Subject: Small precision vise for surface grinding

Hello,

We supply toolrooms and want to add a small precision grinding vise, about 1,500 a year. Toolmakers will use it on surface grinders, spark erosion machines and light mills, and for inspection.

The work is mostly blocks and punches up to 40 mm wide and 50 mm thick, often hardened. We need jaws at least 40 mm wide and 20 mm deep, opening steplessly from closed to at least 55 mm. Dowels of 3 to 6 mm must also be held, upright or level. Users should reach any opening without tools and without loose pieces to lose.

The vise gets turned with the work still clamped: onto its base, either side, or the fixed-jaw end. Nothing may project past those faces, and they must be square and parallel within 0.005 mm in 100 mm.

Bare-handed tightening should give at least 0.8 kN of grip, and a simple lever at least 3 kN for milling. It must stay tight by itself, and nothing may yield at full lever effort. Work gripped within 2 mm of the jaw tops must not lift or tilt by more than 0.02 mm at bare-hand grip.

It stands on a magnetic chuck, or is held by the users' toe clamps, whose noses are 7 mm thick and reach in 6 mm. Their work stops have an M6 thread and need 10 mm of engagement, on either side of the fixed jaw.

Closed, it should be no more than 220 mm long, 55 mm wide and 70 mm high, so that two fit side by side under a low wheel. One hand has to lift it, so 2.5 kg at most.

Expect grinding grit and water-based coolant every day. Users will clean and oil it, and they expect to renew worn pieces themselves.

Regards,
Purchasing

**Design reasoning**

## What the grip does to the vise

The brief fixes the grip, not the effort. I take 2 N m for a bare hand and 8 N m for a short bar, and rate the vise at 4 kN. The worst case is work gripped 2 mm below the jaw tops. That bends the fixed jaw back and tips the sliding jaw.

Standing on four faces means that every moving piece must stay inside the outline of the base, both sides and the fixed-jaw end.

## Closing without loose pieces

| Choice | Alternative | Why it loses |
|---|---|---|
| Level lead screw with knob | Angled draw bolt on a stepped anchor; pulls the jaw down as it closes | With 10 mm of draw, 55 mm needs six anchor positions, and a key |
| One-piece body | Fixed jaw bolted on | 4 kN acting 23 mm up is 92 N m. On a 25 mm thick jaw with central screws, that takes 7.4 kN just to keep the jaw from tipping, and the joint adds an error to squareness |
| Tongue with keeper below | Dovetail | Angled faces to grind on two hardened pieces |
| Separate nut | Thread cut in the body | A worn thread scraps the body |

The screw is slower: 65 mm at 2 mm a turn is 32.5 turns. I accept that for stepless setting.

## Fitting the stroke into the length

The body is 155 x 48 x 52 mm: a 25 mm fixed jaw, a 106 mm gap and a 24 mm post for the nut. The gap holds the 34 mm sliding jaw, 65 mm of opening, and 7 mm for the nut's 4.5 mm flange and the 2.5 mm retainer. At full opening the retainer's plates land flat on the flange, which is the stop. Their screws are 34 mm apart, so the heads pass the flange with 0.75 mm to spare on each side. At 30 mm they would overlap its rim by 1.25 mm, and even a bare hand would be expected to leave a slight mark.

The ways lie 27 mm above the base, leaving 25 mm of jaw. Below them, a 12 mm slot guides the tongue and a 20 mm channel holds the keeper 2.5 mm clear of the chuck. Both run out at the ends, so grit can be flushed through.

The weakest rail section is at the relief groove by the fixed jaw. There 4 kN x 36.5 mm = 146 N m on about 3,580 mm³ gives 41 MPa. Direct pull adds 5 MPa.

Side pockets 8 mm wide and 7 mm deep take the clamp noses. An M6 hole, threaded 12 mm deep, is in each side of the fixed jaw.

## Keeping the jaw down

The screw's axis is 12.25 mm above the ways. Work gripped at 23 mm therefore tips the jaw with 4 kN x 10.75 mm = 43 N m. The keeper resists this over 29.7 mm, from its front edge to the jaw's back edge, so it carries at least 1.45 kN.

The tongue is 0.01 mm deeper than the rails are thick. The keeper screws can then be fully tightened without locking the slide. That play lets the jaw's front rise 0.01 x 34 / 29.7 = 0.011 mm. Such a fit is finer than separate grinding will hold, so each tongue is ground to its own body and the two stay a pair.

The sliding jaw is 47.96 mm wide, so when centred it lies 0.02 mm inside each side. Rolled to the limit of its play, its top stays 0.007 mm inside; at 47.98 mm it could stand about 0.003 mm past. Two crossed 90 degree vees, 6 mm wide, hold the dowels. The level one is within 0.25 mm of the screw's height, so it hardly tips the jaw.

## Screw, nut and knob

M14 x 2 has a lead angle of 2.9 degrees against a friction angle near 10, so it locks itself. At friction 0.15 the thread takes 1.43 mm of torque arm and the tip 0.48 mm. Thus 2 N m gives 1.05 kN of push and 8 N m gives 4.2 kN.

The tip pushes on the flat floor of a socket in the jaw. Its 7 mm neck is the smallest section under that push: 4,200 N / 38.5 mm² = 109 MPa. Two half plates reach into the neck and only pull the jaw open. The neck is 3.2 mm long and the plates 2.5 mm thick, so they carry no clamping load.

At the opening stop the plates do take the screw's pull. The tip's shoulder then takes 0.67 mm of torque arm beside the thread's 1.43 mm, so 8 N m pulls with 3.8 kN, or 0.95 kN on each quarter of the ring. That acts 2.8 mm from the middle of a plate, and the flange's mouth holds it at most 7.2 mm away: 0.95 kN x 4.4 mm = 4.2 N m. Counting only the 7.5 mm of plate between its bore and the flange's rim, 4.2 N m / 7.8 mm³ = 540 MPa. Hardened strip bears about 1,000 MPa; soft strip might not hold.

The nut's flange faces the jaw and takes the reaction on the post at about 43 MPa. A set screw on a flat keeps the nut in place when the screw runs free or backwards.

The knob's 40 mm head stays 4 mm inside the sides and 19 mm above the base. Four 5 mm holes take the bar. The bar's torque puts 8 N m / 9.97 mm = 0.8 kN on each shear plane of the knob's pin, against 5.6 kN rated.

## Making 1,500 a year

This number doesn't pay for forging or stamping dies, so the pieces come from bar and strip.

| Piece | Material | Process | What it asks |
|---|---|---|---|
| Body | 20MnCr5 | Milled, case hardened, ground | Relief grooves in inside corners; masked threads |
| Sliding jaw | 20MnCr5 | As the body, ground to fit it | Undercut beside the tongue; vees open at both ends |
| Keeper | 20MnCr5 | Milled, case hardened, top ground, blackened | Floor left under the screw heads |
| Lead screw | C45 | Turned; tip and neck hardened | Ends smaller than the thread's root; centre hole |
| Nut | 42CrMo4, 30 HRC | Turned in one chucking, flat milled, blackened | Undercut behind the flange |
| Retainer halves (2) | Spring steel | Laser cut from hardened strip, tumbled, blackened | One flat outline for both |
| Knob | 11SMnPb30 | Turned, knurled, cross drilled, blackened | Countersunk cross holes |

A knob in one piece with the screw would turn about 90% of a 40 mm bar into chips along the thread, so the two are separate.

Bought: two ISO 4762 M6 x 16 keeper screws, two ISO 7380 M5 x 10 retainer screws, an ISO 4026 M6 x 6 set screw and an ISO 8752 4 x 24 spring pin.

## Building it from the nut outwards

1. Push the nut into the post from the jaw side and fit the set screw.
2. Lower the jaw onto its own body and screw on the keeper from below. Check the slide over its whole travel.
3. Run the lead screw through the nut until its tip is home in the jaw.
4. Slide the retainer halves in from both sides and screw them on.
5. Fit the knob and drive the pin.

## Check against the brief

| Target | Verdict |
|---|---|
| Jaws 40 x 20 mm | Met: 47.96 mm wide, 23 mm deep above the relief groove |
| Opening 55 mm, stepless, no tools or loose pieces | Met: 65 mm |
| Dowels 3 to 6 mm | Met: the vee's flanks suit about 2.5 to 8.5 mm |
| Nothing past the four faces | Met by calculation, to be tested: rolled to the limit of its play, the sliding jaw's top stays 0.007 mm inside the sides |
| 0.005 mm in 100 mm | To be tested on each ground vise |
| 0.8 kN by hand, 3 kN by lever | Met by calculation with an oiled thread: about 0.95 and 3.8 kN after jaw drag on high work. Both missed with a dry thread: about 0.7 and 2.9 kN |
| Stays tight | Met: self-locking, with 2.9 degrees of lead against nearly 10 of friction |
| No yielding | Met by calculation, to be tested, both when clamping at 4.2 kN, with 109 MPa in the neck against at least 340 for C45, and at the opening stop, where 8 N m puts about 540 MPa on the retainer's plates against about 1,000 |
| Lift and tilt 0.02 mm by hand | To be tested: play takes 0.011 mm, elastic give comes on top |
| Chuck, toe clamps, M6 stops | Met: flat steel base; pockets 8 mm wide and 7 deep for noses of 7 and 6; 11 mm of full thread for 10 |
| 220 x 55 x 70 mm closed | Met: 199.5 x 48 x 59.25 mm |
| 2.5 kg | Met: about 2.1 kg, of which the body is 1.36 and the sliding jaw 0.34 |
| Grit and coolant | To be tested; ground faces are bare and rust if put away wet |
| Renewable wearing pieces | Met for nut and screw. Open for the sliding jaw: a new one must be ground to its body, and the buyer must say whether users will do that |

Weak spots:

- **Dry thread.** At friction 0.2 the grip on high work falls to about 0.7 kN by hand and 2.9 kN by bar. Both misses stay open: 0.8 kN then takes about 2.2 N m, and 3 kN more than 8 N m, so the tip must rub on a smaller radius. A larger knob would help only the hand.
- **Lever grip bends the rails.** At 4 kN and full opening the fixed jaw leans about 0.02 mm over its depth, so finish grinding is for hand grip.
- **The bar.** At 8 N m a 5 mm bar can see 650 MPa, so it must be hardened. It isn't in the model yet, and the buyer must say whether it comes with the vise.
- **The opening stop** isn't settled: it is for the bare hand only until its plates are proved at 8 N m. If they bend, the strip must be thicker.
- **Hand work.** Seven tapped holes are masked by hand, and every tongue is fitted.

design.py (build123d, millimetres) builds the pieces and their assembly, and ends with product, the parts list, where each made piece names the folder of its shop programs. Its other words: bodies: what moves as one, the first standing still; joins: how the copies of a body hold; joints: a tree, each at 0 in the pose drawn; stops: copies that meet at the end of a range; couples: gears, screws, belts and cables; order: each copy with the way it comes from, and how far; show: about six seconds of the product at work; yearly: how many are made in a year; spec: the ratings, loads, sizes and flows of such a product; lead: screwed in along its way.

FILE: design.py
"""Precision toolmaker's grinding vise, screw type, 2 inch size, drawn closed."""
from math import pi, radians, sqrt, tan

from build123d import *


# Body: x from the fixed-jaw end, z from the base
LENGTH, WIDTH, HEIGHT = 155, 48, 52
JAW_DEPTH, OPENING = 25, 65
FIXED_L, POST_L, POST_H = 25, 24, 51.5
EDGE, LEAD_IN, BREAK = 0.7, 0.5, 0.3  # chamfers on outer edges, where pieces enter each other, and against burrs
WAYS_Z, POST_X = HEIGHT - JAW_DEPTH, LENGTH - POST_L
GAP_X, GAP_L = (FIXED_L + POST_X) / 2, POST_X - FIXED_L
AXIS_Z = (WAYS_Z + POST_H) / 2
SLOT_W, SLOT_TOP = 12, 27.5
CHANNEL_W, CHANNEL_TOP, CHANNEL_R = 20, 12.5, 1
RUN_OUT, RUN_OUT_R = 3.5, 2  # the slot's lead-in runs out short of fixed jaw and post
RELIEF_W, RELIEF_DEPTH, RELIEF_ANGLE = 2.5, 1, 45
POCKET_L, POCKET_W, POCKET_Z, POCKET_DEPTH, POCKET_R = 125, 8, 13.5, 7, 40
POCKET_Y = WIDTH / 2 - POCKET_DEPTH + POCKET_R  # the cutter's axis
POCKET_RUN = POCKET_L - 2 * sqrt(POCKET_R**2 - (POCKET_R - POCKET_DEPTH)**2)
SIDE_THREAD, SIDE_SINK = 6, 8
STOP_HOLE = (FIXED_L / 2, HEIGHT - JAW_DEPTH / 2)  # M6, takes a work stop
STOP_DEPTH = 12
SET_HOLE = (LENGTH - POST_L / 2, AXIS_Z)  # M6, takes an ISO 4026 set screw
SET_L = 6  # tightened to 3 N m, which the sleeve's wall bears
TAP_PITCH = {5: 0.8, 6: 1}  # ISO metric coarse
DRILL_POINT = 140

# Sliding jaw and keeper: x from the jaw's face, z from the ways
GUIDE_PLAY = 0.01  # in width and height; each tongue is ground to fit its own body
JAW_L, JAW_W = 34, WIDTH - 4 * GUIDE_PLAY  # even rolled, never proud of the sides on which the vise is laid
VEE_W, VEE_R = 6, 1
TONGUE_L, TONGUE_W, TONGUE_H = 31, SLOT_W - GUIDE_PLAY, WAYS_Z - CHANNEL_TOP + GUIDE_PLAY
TONGUE_X, SOCKET_Z = JAW_L - TONGUE_L / 2, AXIS_Z - WAYS_Z
UNDERCUT_W, UNDERCUT_DEPTH = 3, 0.5  # grinding relief at the tongue's root
SOCKET_D, SOCKET_DEPTH = 10, 6  # flat-floored bore for the screw's tip
KEEPER_L, KEEPER_W, KEEPER_T, KEEPER_R = 30, 19, 10, 1
KEEPER_EDGE = 0.8  # chamfer that clears the channel's corners
CAP_D, CAP_L, CAP_SPACING = 6, 16, 15  # ISO 4762
CAP_CLEAR, CAP_BORE, CAP_BORE_DEPTH = 6.6, 11, 6.2
CAP_TAP_DEPTH = 14

# Retainer halves
RETAINER_W, RETAINER_H, RETAINER_T, RETAINER_R, RETAINER_GAP = 45, 22, 2.5, 1.5, 0.4
RETAINER_BORE = 8  # clears the neck by more than the halves and the tip can shift
BUTTON_D, BUTTON_L, BUTTON_SPACING, BUTTON_CLEAR = 5, 10, 34, 5.3  # ISO 7380 in ISO 273 fine holes; heads pass the nut
BUTTON_TAP_DEPTH = 10

# Lead screw and nut: ISO metric M14 x 2, right hand, 6g in 6H; the nut is cut from bar tempered to 30 HRC
THREAD_D, PITCH, THREAD_ANGLE = 14, 2, 60
CREST_D, ROOT_D, ROOT_FLAT = 13.8, 11.5, 0.4
NUT_BORE, NUT_FLAT = THREAD_D - PITCH, PITCH / 8
PLAY, TIP_PLAY = 0.03, 0.2  # of sleeve and shank, and of the tip in the jaw
TIP_D, TIP_L = SOCKET_D - TIP_PLAY, SOCKET_DEPTH - TIP_PLAY
NECK_D, NECK_L = 7, 3.2
CENTRE_DEPTH, CENTRE_ANGLE = 2.5, 60  # centre hole in the tip, which also holds oil
THREAD_L = 103.5
THREAD_START = TIP_L + NECK_L
THREAD_END = THREAD_START + THREAD_L
THREAD_CHAMFER = 1.2
SEAT_D, FLANGE_D, FLANGE_T = 18, 23, 4.5  # the retainer lands on the flange at full opening
SLEEVE_D, SLEEVE_L = SEAT_D - PLAY, POST_L - LEAD_IN
NECKING_W, NECKING_D = 2, 17.5  # undercut that lets the flange seat flat on the post
FLAT_W, FLAT_Y = 6, 8.4  # the set screw's seat on the sleeve

# Knob: z from the hub's end
HUB_D, HUB_L, HUB_FILLET = 26, 14, 2
KNOB_D, KNOB_L, KNOB_EDGE = 40, 34, 1
KNURL_PITCH, KNURL_ANGLE, KNURL_DEPTH = 1.2, 30, 0.4  # raised diamond knurl, DIN 82 RGE
KNOB_BORE, KNOB_BORE_DEPTH = 10, 17  # the hub seats on the screw's shoulder, which lines up the pin holes
SHANK_D, SHANK_L = KNOB_BORE - PLAY, 15.5
SCREW_L = THREAD_END + SHANK_L
BAR_D, BAR_SINK, BAR_Z, BAR_HOLES, BAR_ANGLE = 5, 7, (HUB_L + KNOB_L) / 2, 4, 30
PIN_D, PIN_L, PIN_SINK, PIN_Z = 4, 24, 6, 5  # ISO 8752
SHANK_SINK = 5.5  # leads the pin into the shank

# With the jaws closed
PIN_ANGLE = 25  # above level
TIP_X = FIXED_L + JAW_L - SOCKET_DEPTH
NUT_PHASE = (TIP_X + THREAD_START - POST_X + PITCH * (0.5 + PIN_ANGLE / 360)) % PITCH  # groove on crest

ON_FLOOR = (Align.CENTER, Align.CENTER, Align.MIN)
HANGING = (Align.CENTER, Align.CENTER, Align.MAX)


def drill_tip(d):
    return d / 2 / tan(radians(DRILL_POINT / 2))


def core_depth(d, depth):
    """A blind tapped hole is drilled three pitches deeper than its thread."""
    return depth + 3 * TAP_PITCH[d]


def turned(outline):
    """The solid that an outline of (radius, z) sweeps about z."""
    with BuildPart(mode=Mode.PRIVATE) as solid:
        with BuildSketch(Plane.XZ):
            Polygon(*outline, align=None)
        revolve(axis=Axis.Z)
    return solid.part


def tapped_hole(d, depth, sink):
    """A blind hole along -z: countersink, thread, chip room and drill point."""
    core, floor = d - TAP_PITCH[d], -core_depth(d, depth)
    return turned([(0, 0), (sink / 2, 0), (d / 2, (d - sink) / 2), (d / 2, -depth), (core / 2, -depth),
                   (core / 2, floor), (0, floor - drill_tip(core))])


def thread_turn(root_d, open_d, flat):
    """One turn of a thread's groove, starting on +x at z = 0."""
    mouth = flat + abs(open_d - root_d) * tan(radians(THREAD_ANGLE / 2))
    with BuildPart(mode=Mode.PRIVATE) as groove:
        with BuildLine():
            Helix(PITCH, PITCH, root_d / 2)
        with BuildSketch(Plane.XZ):
            Polygon((root_d / 2, -flat / 2), (open_d / 2, -mouth / 2), (open_d / 2, mouth / 2),
                    (root_d / 2, flat / 2), align=None)
        sweep(is_frenet=True)
    return groove.part


def knurled_bar(d, length):
    """A round bar covered with four-sided pyramids; crests and roots alternate on a grid of half pitches."""
    around = range(2 * int(pi * d / KNURL_PITCH))
    along = range(round(2 * length * tan(radians(KNURL_ANGLE)) / KNURL_PITCH) + 1)
    grid = [[Vector(d / 2 - (i + j) % 2 * KNURL_DEPTH, 0, length * j / along[-1]).rotate(Axis.Z, 360 * i / len(around))
             for i in around] for j in along]
    flanks = [(grid[j][i], grid[j][(i + side) % len(around)], grid[row][i])
              for j in along for i in around[j % 2::2] for side in (-1, 1) for row in (j - 1, j + 1) if row in along]
    return Solid(Shell([Face(Wire.make_polygon(corners)) for corners in (grid[0], *flanks, grid[-1])]))


def make_body():
    with BuildPart() as body:
        with Locations((LENGTH / 2, 0, 0)):
            Box(LENGTH, WIDTH, HEIGHT, align=ON_FLOOR)
        chamfer(body.edges().filter_by(Axis.Z), EDGE)
        chamfer(body.edges().group_by(Axis.Z)[0], EDGE)
        # gap between the fixed jaw and the slightly lower post; the gripping face's edges stay sharp
        with BuildSketch(Plane.XZ):
            Polygon((FIXED_L, WAYS_Z), (POST_X, WAYS_Z), (POST_X, POST_H), (LENGTH, POST_H),
                    (LENGTH, HEIGHT), (FIXED_L, HEIGHT), align=None)
        extrude(amount=WIDTH / 2, both=True, mode=Mode.SUBTRACT)
        post_top, jaw_top = body.faces().sort_by(Axis.Z)[-2:]
        chamfer(jaw_top.edges().sort_by(Axis.X)[:-1] + post_top.edges(), EDGE)
        # guide slot and keeper channel, chamfered along the base
        with BuildSketch(Plane.YZ):
            for width, top in ((SLOT_W, SLOT_TOP), (CHANNEL_W, CHANNEL_TOP)):
                RectangleRounded(width, 2 * top, CHANNEL_R)
            with GridLocations(CHANNEL_W, 0, 2, 1):
                RegularPolygon(EDGE, 4)
        extrude(amount=LENGTH, mode=Mode.SUBTRACT)
        with Locations((GAP_X, 0, 0)):
            Box(GAP_L, SLOT_W, WAYS_Z, align=ON_FLOOR, mode=Mode.SUBTRACT)
        # their upright edges are broken at both ends
        for width, top in ((SLOT_W, SLOT_TOP), (CHANNEL_W, CHANNEL_TOP)):
            with BuildSketch(), Locations((LENGTH / 2, 0)), GridLocations(LENGTH, width, 2, 2):
                RegularPolygon(BREAK, 4)
            extrude(amount=top - CHANNEL_R, mode=Mode.SUBTRACT)
        # lead-in for the tongue
        with BuildSketch(Plane.XY.offset(WAYS_Z)), Locations((GAP_X, 0)):
            RectangleRounded(GAP_L - 2 * (RUN_OUT - RUN_OUT_R), SLOT_W + 2 * LEAD_IN, RUN_OUT_R)
        extrude(amount=-2 * LEAD_IN, taper=45, mode=Mode.SUBTRACT)
        # grinding reliefs in both inside corners
        with BuildSketch(Plane.XZ):
            for x, lean in ((FIXED_L, -RELIEF_ANGLE), (POST_X, RELIEF_ANGLE)):
                with Locations(Location((x, WAYS_Z), lean) * Pos(0, -RELIEF_DEPTH)):
                    Rectangle(RELIEF_W, 2 * RELIEF_W, align=(Align.CENTER, Align.MIN))
        extrude(amount=WIDTH / 2, both=True, mode=Mode.SUBTRACT)
        # clamping pockets, running out on the disc cutter's radius
        with BuildSketch(Plane.XY.offset(POCKET_Z)):
            with Locations((LENGTH / 2, -POCKET_Y), (LENGTH / 2, POCKET_Y)):
                SlotCenterToCenter(POCKET_RUN, 2 * POCKET_R)
        extrude(amount=POCKET_W / 2, both=True, mode=Mode.SUBTRACT)
        # seat of the nut, chamfered at both mouths
        with Locations(Location((POST_X, 0, AXIS_Z), (0, -90, 0)), Location((LENGTH, 0, AXIS_Z), (0, 90, 0))):
            Cylinder(SEAT_D / 2, POST_L, align=HANGING, mode=Mode.SUBTRACT)
            Cone(SEAT_D / 2, SEAT_D / 2 + LEAD_IN, LEAD_IN, align=HANGING, mode=Mode.SUBTRACT)
        with Locations(Plane.XZ.offset(WIDTH / 2) * Pos(SET_HOLE)):
            CounterSinkHole(SIDE_THREAD / 2, SIDE_SINK / 2, WIDTH / 2, 90)
        # work stop holes
        x, z = STOP_HOLE
        with Locations(*[Location((x, side * WIDTH / 2, z), (-90 * side, 0, 0)) for side in (-1, 1)]):
            add(tapped_hole(SIDE_THREAD, STOP_DEPTH, SIDE_SINK), mode=Mode.SUBTRACT)
    return body.part


def make_sliding_jaw():
    with BuildPart() as jaw:
        with Locations((JAW_L / 2, 0, 0)):
            Box(JAW_L, JAW_W, JAW_DEPTH, align=ON_FLOOR)
        chamfer(jaw.edges().filter_by(Axis.Z).group_by(Axis.X)[-1], EDGE)
        chamfer(jaw.edges().group_by(Axis.Z)[-1].sort_by(Axis.X)[1:], EDGE)
        with Locations((TONGUE_X, 0, 0)):
            Box(TONGUE_L, TONGUE_W, TONGUE_H, align=HANGING)
            with GridLocations(0, TONGUE_W, 1, 2):
                Box(TONGUE_L, 2 * UNDERCUT_DEPTH, UNDERCUT_W, align=HANGING, mode=Mode.SUBTRACT)
        chamfer(jaw.edges().group_by(Axis.Z)[0], LEAD_IN)
        # crossed 90 degree vees for round work, with rounded roots
        for plane in (Plane.XY, Plane.XZ):
            with BuildSketch(Plane((0, 0, JAW_DEPTH / 2), plane.x_dir, plane.z_dir)) as vee:
                RegularPolygon(VEE_W / 2, 4)
                fillet(vee.vertices().sort_by(Axis.X)[-1], VEE_R)
            extrude(amount=WIDTH / 2, both=True, mode=Mode.SUBTRACT)
        # socket for the screw's tip, between the retainer's holes
        with Locations(Plane.YZ.offset(JAW_L) * Pos(0, SOCKET_Z)):
            CounterSinkHole(SOCKET_D / 2, SOCKET_D / 2 + LEAD_IN, SOCKET_DEPTH, 90)
            with GridLocations(BUTTON_SPACING, 0, 2, 1):
                add(tapped_hole(BUTTON_D, BUTTON_TAP_DEPTH, BUTTON_D + LEAD_IN), mode=Mode.SUBTRACT)
        with Locations(Location((TONGUE_X, 0, -TONGUE_H), (180, 0, 0))), GridLocations(CAP_SPACING, 0, 2, 1):
            add(tapped_hole(CAP_D, CAP_TAP_DEPTH, CAP_D + LEAD_IN), mode=Mode.SUBTRACT)
    return jaw.part


def make_keeper():
    """The sliding face lies on z = 0."""
    with BuildPart() as keeper:
        with BuildSketch():
            RectangleRounded(KEEPER_L, KEEPER_W, KEEPER_R)
        extrude(amount=KEEPER_T)
        chamfer(keeper.edges().group_by(Axis.Z)[0], KEEPER_EDGE)
        chamfer(keeper.edges().group_by(Axis.Z)[-1], LEAD_IN)
        with Locations((0, 0, KEEPER_T)), GridLocations(CAP_SPACING, 0, 2, 1):
            CounterBoreHole(CAP_CLEAR / 2, CAP_BORE / 2, CAP_BORE_DEPTH)
    return keeper.part


def make_retainer_half():
    """The lead screw's axis is the origin."""
    with BuildPart() as half:
        with BuildSketch():
            RectangleRounded(RETAINER_W, RETAINER_H, RETAINER_R)
            Circle(RETAINER_BORE / 2, mode=Mode.SUBTRACT)
            with Locations((BUTTON_SPACING / 2, 0)):
                Circle(BUTTON_CLEAR / 2, mode=Mode.SUBTRACT)
        extrude(amount=RETAINER_T)
        split(bisect_by=Plane.YZ.offset(RETAINER_GAP / 2))
    return half.part


def make_lead_screw():
    """The tip lies on z = 0."""
    groove = thread_turn(ROOT_D, THREAD_D, ROOT_FLAT)
    with BuildPart() as screw:
        with Locations((0, 0, THREAD_START)):
            Cylinder(CREST_D / 2, THREAD_L, align=ON_FLOOR)
        chamfer(screw.edges().filter_by(GeomType.CIRCLE), THREAD_CHAMFER)
        for d, start, length in ((TIP_D, 0, TIP_L), (NECK_D, TIP_L, NECK_L), (SHANK_D, THREAD_END, SHANK_L)):
            with Locations((0, 0, start)):
                Cylinder(d / 2, length, align=ON_FLOOR)
        rims = screw.edges().filter_by(GeomType.CIRCLE).sort_by(Axis.Z)
        chamfer([rims[0], rims[-1]], LEAD_IN)
        Cone(CENTRE_DEPTH * tan(radians(CENTRE_ANGLE / 2)), 0, CENTRE_DEPTH, align=ON_FLOOR, mode=Mode.SUBTRACT)
        with PolarLocations(SHANK_D / 2, 2, 90), Locations(Location((0, 0, THREAD_END + PIN_Z), (0, 90, 0))):
            CounterSinkHole(PIN_D / 2, SHANK_SINK / 2, SHANK_D / 2, 90)
        with Locations(*[(0, 0, THREAD_START + turn * PITCH) for turn in range(-1, round(THREAD_L / PITCH) + 1)]):
            add(groove, mode=Mode.SUBTRACT)
    return screw.part


def make_nut():
    """The flange bears on z = 0."""
    groove = thread_turn(THREAD_D, ROOT_D, NUT_FLAT)
    with BuildPart() as nut:
        Cylinder(FLANGE_D / 2, FLANGE_T, align=HANGING)
        chamfer(nut.edges().filter_by(GeomType.CIRCLE), LEAD_IN)
        Cylinder(NECKING_D / 2, NECKING_W, align=ON_FLOOR)
        with Locations((0, 0, NECKING_W)):
            Cylinder(SLEEVE_D / 2, SLEEVE_L - NECKING_W, align=ON_FLOOR)
        chamfer(nut.edges().sort_by(Axis.Z)[-1], LEAD_IN)
        Hole(NUT_BORE / 2)
        chamfer(nut.edges().filter_by(GeomType.CIRCLE).group_by(SortBy.RADIUS)[0], THREAD_CHAMFER)
        with BuildSketch(Plane.XZ.offset(FLAT_Y)), Locations((0, SET_HOLE[0] - POST_X)):
            Rectangle(SEAT_D, FLAT_W)
        extrude(amount=SEAT_D, mode=Mode.SUBTRACT)
        with Locations(*[(0, 0, NUT_PHASE + turn * PITCH) for turn in range(-3, round(SLEEVE_L / PITCH) + 1)]):
            add(groove, mode=Mode.SUBTRACT)
    return nut.part


def make_knob():
    with BuildPart() as knob:
        # head, oversize until it is knurled
        with Locations((0, 0, HUB_L)):
            Cylinder(KNOB_D / 2 + KNURL_DEPTH, KNOB_L - HUB_L, align=ON_FLOOR)
        chamfer(knob.edges().filter_by(GeomType.CIRCLE), KNOB_EDGE + KNURL_DEPTH)
        Cylinder(HUB_D / 2, HUB_L, align=ON_FLOOR)
        end, root = knob.edges().filter_by(GeomType.CIRCLE).group_by(SortBy.RADIUS)[0].sort_by(Axis.Z)
        fillet(root, HUB_FILLET)
        chamfer(end, KNOB_EDGE)
        r = KNOB_BORE / 2
        add(turned([(0, 0), (r + BREAK, 0), (r, BREAK), (r, KNOB_BORE_DEPTH),
                    (0, KNOB_BORE_DEPTH + drill_tip(KNOB_BORE))]), mode=Mode.SUBTRACT)
        with PolarLocations(HUB_D / 2, 2, 90), Locations(Location((0, 0, PIN_Z), (0, 90, 0))):
            CounterSinkHole(PIN_D / 2, PIN_SINK / 2, HUB_D / 2, 90)
        # holes for a tightening bar
        with PolarLocations(KNOB_D / 2, BAR_HOLES, BAR_ANGLE), Locations(Location((0, 0, BAR_Z), (0, 90, 0))):
            CounterSinkHole(BAR_D / 2, BAR_SINK / 2, KNOB_D / 2, 90)
        add(knurled_bar(KNOB_D, KNOB_L), mode=Mode.INTERSECT)
    return knob.part


def make_keeper_screw():
    """ISO 4762 M6."""
    head_d, head_h, key, key_depth = 10, 6, 5, 3.3
    with BuildPart() as screw:
        Cylinder(head_d / 2, head_h, align=ON_FLOOR)
        Cylinder(CAP_D / 2, CAP_L, align=HANGING)
        rims = screw.edges().filter_by(GeomType.CIRCLE).sort_by(Axis.Z)
        chamfer([rims[0], rims[-1]], LEAD_IN)
        with BuildSketch(Plane.XY.offset(head_h)):
            RegularPolygon(key / 2, 6, major_radius=False, rotation=30)
        extrude(amount=-key_depth, mode=Mode.SUBTRACT)
    return screw.part


def make_retainer_screw():
    """ISO 7380 M5."""
    head_d, head_h, rim, top_d, dome_r, key, key_depth = 9.5, 2.75, 0.4, 3.8, 5.2, 3, 1.65
    with BuildPart() as screw:
        with BuildSketch(Plane.XZ):
            with BuildLine():
                Polyline((top_d / 2, head_h), (0, head_h), (0, 0), (head_d / 2, 0), (head_d / 2, rim))
                RadiusArc((top_d / 2, head_h), (head_d / 2, rim), dome_r)
            make_face()
        revolve(axis=Axis.Z)
        Cylinder(BUTTON_D / 2, BUTTON_L, align=HANGING)
        chamfer(screw.edges().sort_by(Axis.Z)[0], LEAD_IN)
        with BuildSketch(Plane.XY.offset(head_h)):
            RegularPolygon(key / 2, 6, major_radius=False)
        extrude(amount=-key_depth, mode=Mode.SUBTRACT)
    return screw.part


def make_set_screw():
    """ISO 4026 M6."""
    point, key, key_depth = 0.6, 3, 2.3
    with BuildPart() as screw:
        Cylinder(SIDE_THREAD / 2, SET_L, align=HANGING)
        chamfer(screw.edges().sort_by(Axis.Z)[0], point)
        with BuildSketch():
            RegularPolygon(key / 2, 6, major_radius=False)
        extrude(amount=-key_depth, mode=Mode.SUBTRACT)
    return screw.part


def make_spring_pin():
    """ISO 8752, as fitted."""
    wall, taper, slot = 0.8, 0.75, 0.48
    with BuildPart() as pin:
        Cylinder(PIN_D / 2, PIN_L, align=HANGING)
        chamfer(pin.edges().filter_by(GeomType.CIRCLE), taper, wall / 2)
        Hole(PIN_D / 2 - wall)
        with Locations((0, -PIN_D / 2, 0)):
            Box(slot, PIN_D, PIN_L, align=HANGING, mode=Mode.SUBTRACT)
    return pin.part


def on_axis(x, turn=0):
    """A place on the lead screw's axis, with z toward the knob."""
    return Location((x, 0, AXIS_Z), (0, 90, turn))


if __name__ == "__main__":
    keeper = Location((FIXED_L + TONGUE_X, 0, WAYS_Z - TONGUE_H), (180, 0, 0))
    halves = [on_axis(FIXED_L + JAW_L, turn) for turn in (-90, 90)]
    knob = on_axis(TIP_X + THREAD_END, -PIN_ANGLE)
    cap, button, half = make_keeper_screw(), make_retainer_screw(), make_retainer_half()
    assembly = Compound(children=[
        Location() * make_body(),  # Body-1
        Location((FIXED_L, 0, WAYS_Z)) * make_sliding_jaw(),  # Sliding jaw-1
        keeper * make_keeper(),  # Keeper-1
        *[keeper * Pos(side * CAP_SPACING / 2, 0, KEEPER_T - CAP_BORE_DEPTH) * cap for side in (-1, 1)],  # Keeper screw
        on_axis(POST_X) * make_nut(),  # Nut-1
        Location((SET_HOLE[0], -FLAT_Y - SET_L, AXIS_Z), (90, 0, 0)) * make_set_screw(),  # Set screw-1
        on_axis(TIP_X, -PIN_ANGLE) * make_lead_screw(),  # Lead screw-1
        *[place * half for place in halves],  # Retainer half
        *[place * Pos(BUTTON_SPACING / 2, 0, RETAINER_T) * button for place in halves],  # Retainer screw
        knob * make_knob(),  # Knob-1
        knob * Location((0, -PIN_L / 2, PIN_Z), (90, 0, 90)) * make_spring_pin(),  # Spring pin-1
    ])

FULL_TURNS = 360 * OPENING / PITCH  # degrees from closed to open
HAND_GRIP, BAR_GRIP, BAR_TORQUE = 1000, 4000, 8  # N, N, N m
GRIP_Z = HEIGHT - 2  # work on parallels is gripped at the top of the jaws
product = {
    "name": "Precision toolmaker's grinding vise",
    "yearly": 1500,
    "pieces": {
        "Body": {"folder": "body", "material": "case-hardening steel 20MnCr5", "finish": "ground steel"},
        "Sliding jaw": {"folder": "sliding_jaw", "material": "case-hardening steel 20MnCr5", "finish": "ground steel"},
        "Keeper": {"folder": "keeper", "material": "case-hardening steel 20MnCr5", "finish": "blackened steel"},
        "Lead screw": {"folder": "lead_screw", "material": "steel C45", "finish": "bright steel"},
        "Nut": {"folder": "nut", "material": "alloy steel 42CrMo4", "finish": "blackened steel"},
        "Retainer half": {"folder": "retainer_half", "material": "spring steel", "finish": "blackened steel"},
        "Knob": {"folder": "knob", "material": "free-cutting steel 11SMnPb30", "finish": "blackened steel"},
        "Keeper screw": {"bought": f"ISO4762 M{CAP_D}x{CAP_L}", "finish": "blackened steel"},
        "Retainer screw": {"bought": f"ISO7380 M{BUTTON_D}x{BUTTON_L}", "finish": "blackened steel"},
        "Set screw": {"bought": f"ISO4026 M{SIDE_THREAD}x{SET_L}", "finish": "blackened steel"},
        "Spring pin": {"bought": "slotted spring pin ISO 8752 4 x 24, heavy duty, 11.24 kN",
                       "material": "spring steel", "finish": "blackened steel", "grams": 1.4},
    },
    "bodies": {
        "frame": ["Body-1", "Nut-1", "Set screw-1"],
        "jaw": ["Sliding jaw-1", "Keeper-1", "Keeper screw-1", "Keeper screw-2",
                "Retainer half-1", "Retainer half-2", "Retainer screw-1", "Retainer screw-2"],
        "spindle": ["Lead screw-1", "Knob-1", "Spring pin-1"],
    },
    # the pin is sprung into both holes from its larger free size
    "joins": [["Spring pin-1", "Knob-1", "press"], ["Spring pin-1", "Lead screw-1", "press"]],
    "joints": [
        {"name": "jaw", "type": "slide", "on": "frame", "moves": "jaw", "at": [FIXED_L + TONGUE_X, 0, WAYS_Z],
         "axis": [1, 0, 0], "range": [0, OPENING]},
        {"name": "knob", "type": "hinge", "on": "jaw", "moves": "spindle", "at": [TIP_X, 0, AXIS_Z],
         "axis": [1, 0, 0], "range": [0, FULL_TURNS]},
    ],
    "couples": [{"follows": "jaw", "drive": "knob", "ratio": PITCH / 360, "between": ["Nut-1", "Lead screw-1"]}],
    "stops": [{"joint": "jaw", "at": 0, "between": ["Sliding jaw-1", "Body-1"]},
              {"joint": "jaw", "at": OPENING, "between": ["Retainer half-1", "Nut-1"]},
              {"joint": "jaw", "at": OPENING, "between": ["Retainer half-2", "Nut-1"]}],
    "order": [
        {"put": ["Body-1"]},
        {"put": ["Nut-1"], "from": [-1, 0, 0], "travel": 30},
        {"put": ["Set screw-1"], "from": [0, -1, 0], "travel": 20},
        {"put": ["Sliding jaw-1"], "from": [0, 0, 1], "travel": 45},
        {"put": ["Keeper-1"], "from": [0, 0, -1], "travel": 20},
        {"put": ["Keeper screw-1", "Keeper screw-2"], "from": [0, 0, -1], "travel": 30},
        {"put": ["Lead screw-1"], "from": [1, 0, 0], "travel": 106, "lead": PITCH, "at": [POST_X, 0, AXIS_Z]},
        {"put": ["Retainer half-1"], "from": [0, -1, 0], "travel": 30},
        {"put": ["Retainer half-2"], "from": [0, 1, 0], "travel": 30},
        {"put": ["Retainer screw-1", "Retainer screw-2"], "from": [1, 0, 0], "travel": 15},
        {"put": ["Knob-1"], "from": [1, 0, 0], "travel": 25},
        {"put": ["Spring pin-1"], "from": list(Vector(0, -1, 0).rotate(Axis.X, -PIN_ANGLE)), "travel": 30},
    ],
    "show": [{"move": {"knob": 0.8 * FULL_TURNS}, "seconds": 3}, {"move": {"knob": 0}, "seconds": 3}],
    "spec": {
        "size": [TIP_X + THREAD_END + KNOB_L, WIDTH, AXIS_Z + KNOB_D / 2],
        "grams": 2200,
        "mates": [["Body-1", "M6"]],
        "work": [{"drive": "knob", "by": "hand", "out": "jaw", "travel": OPENING, "newtons": HAND_GRIP}],
        "loads": [{"on": "Body-1", "newtons": BAR_GRIP, "way": [-1, 0, 0], "at": [FIXED_L, 0, GRIP_Z]},
                  {"on": "Sliding jaw-1", "newtons": BAR_GRIP, "way": [1, 0, 0], "at": [FIXED_L, 0, GRIP_Z]},
                  {"joint": "knob", "newton_metres": BAR_TORQUE}],
    },
}
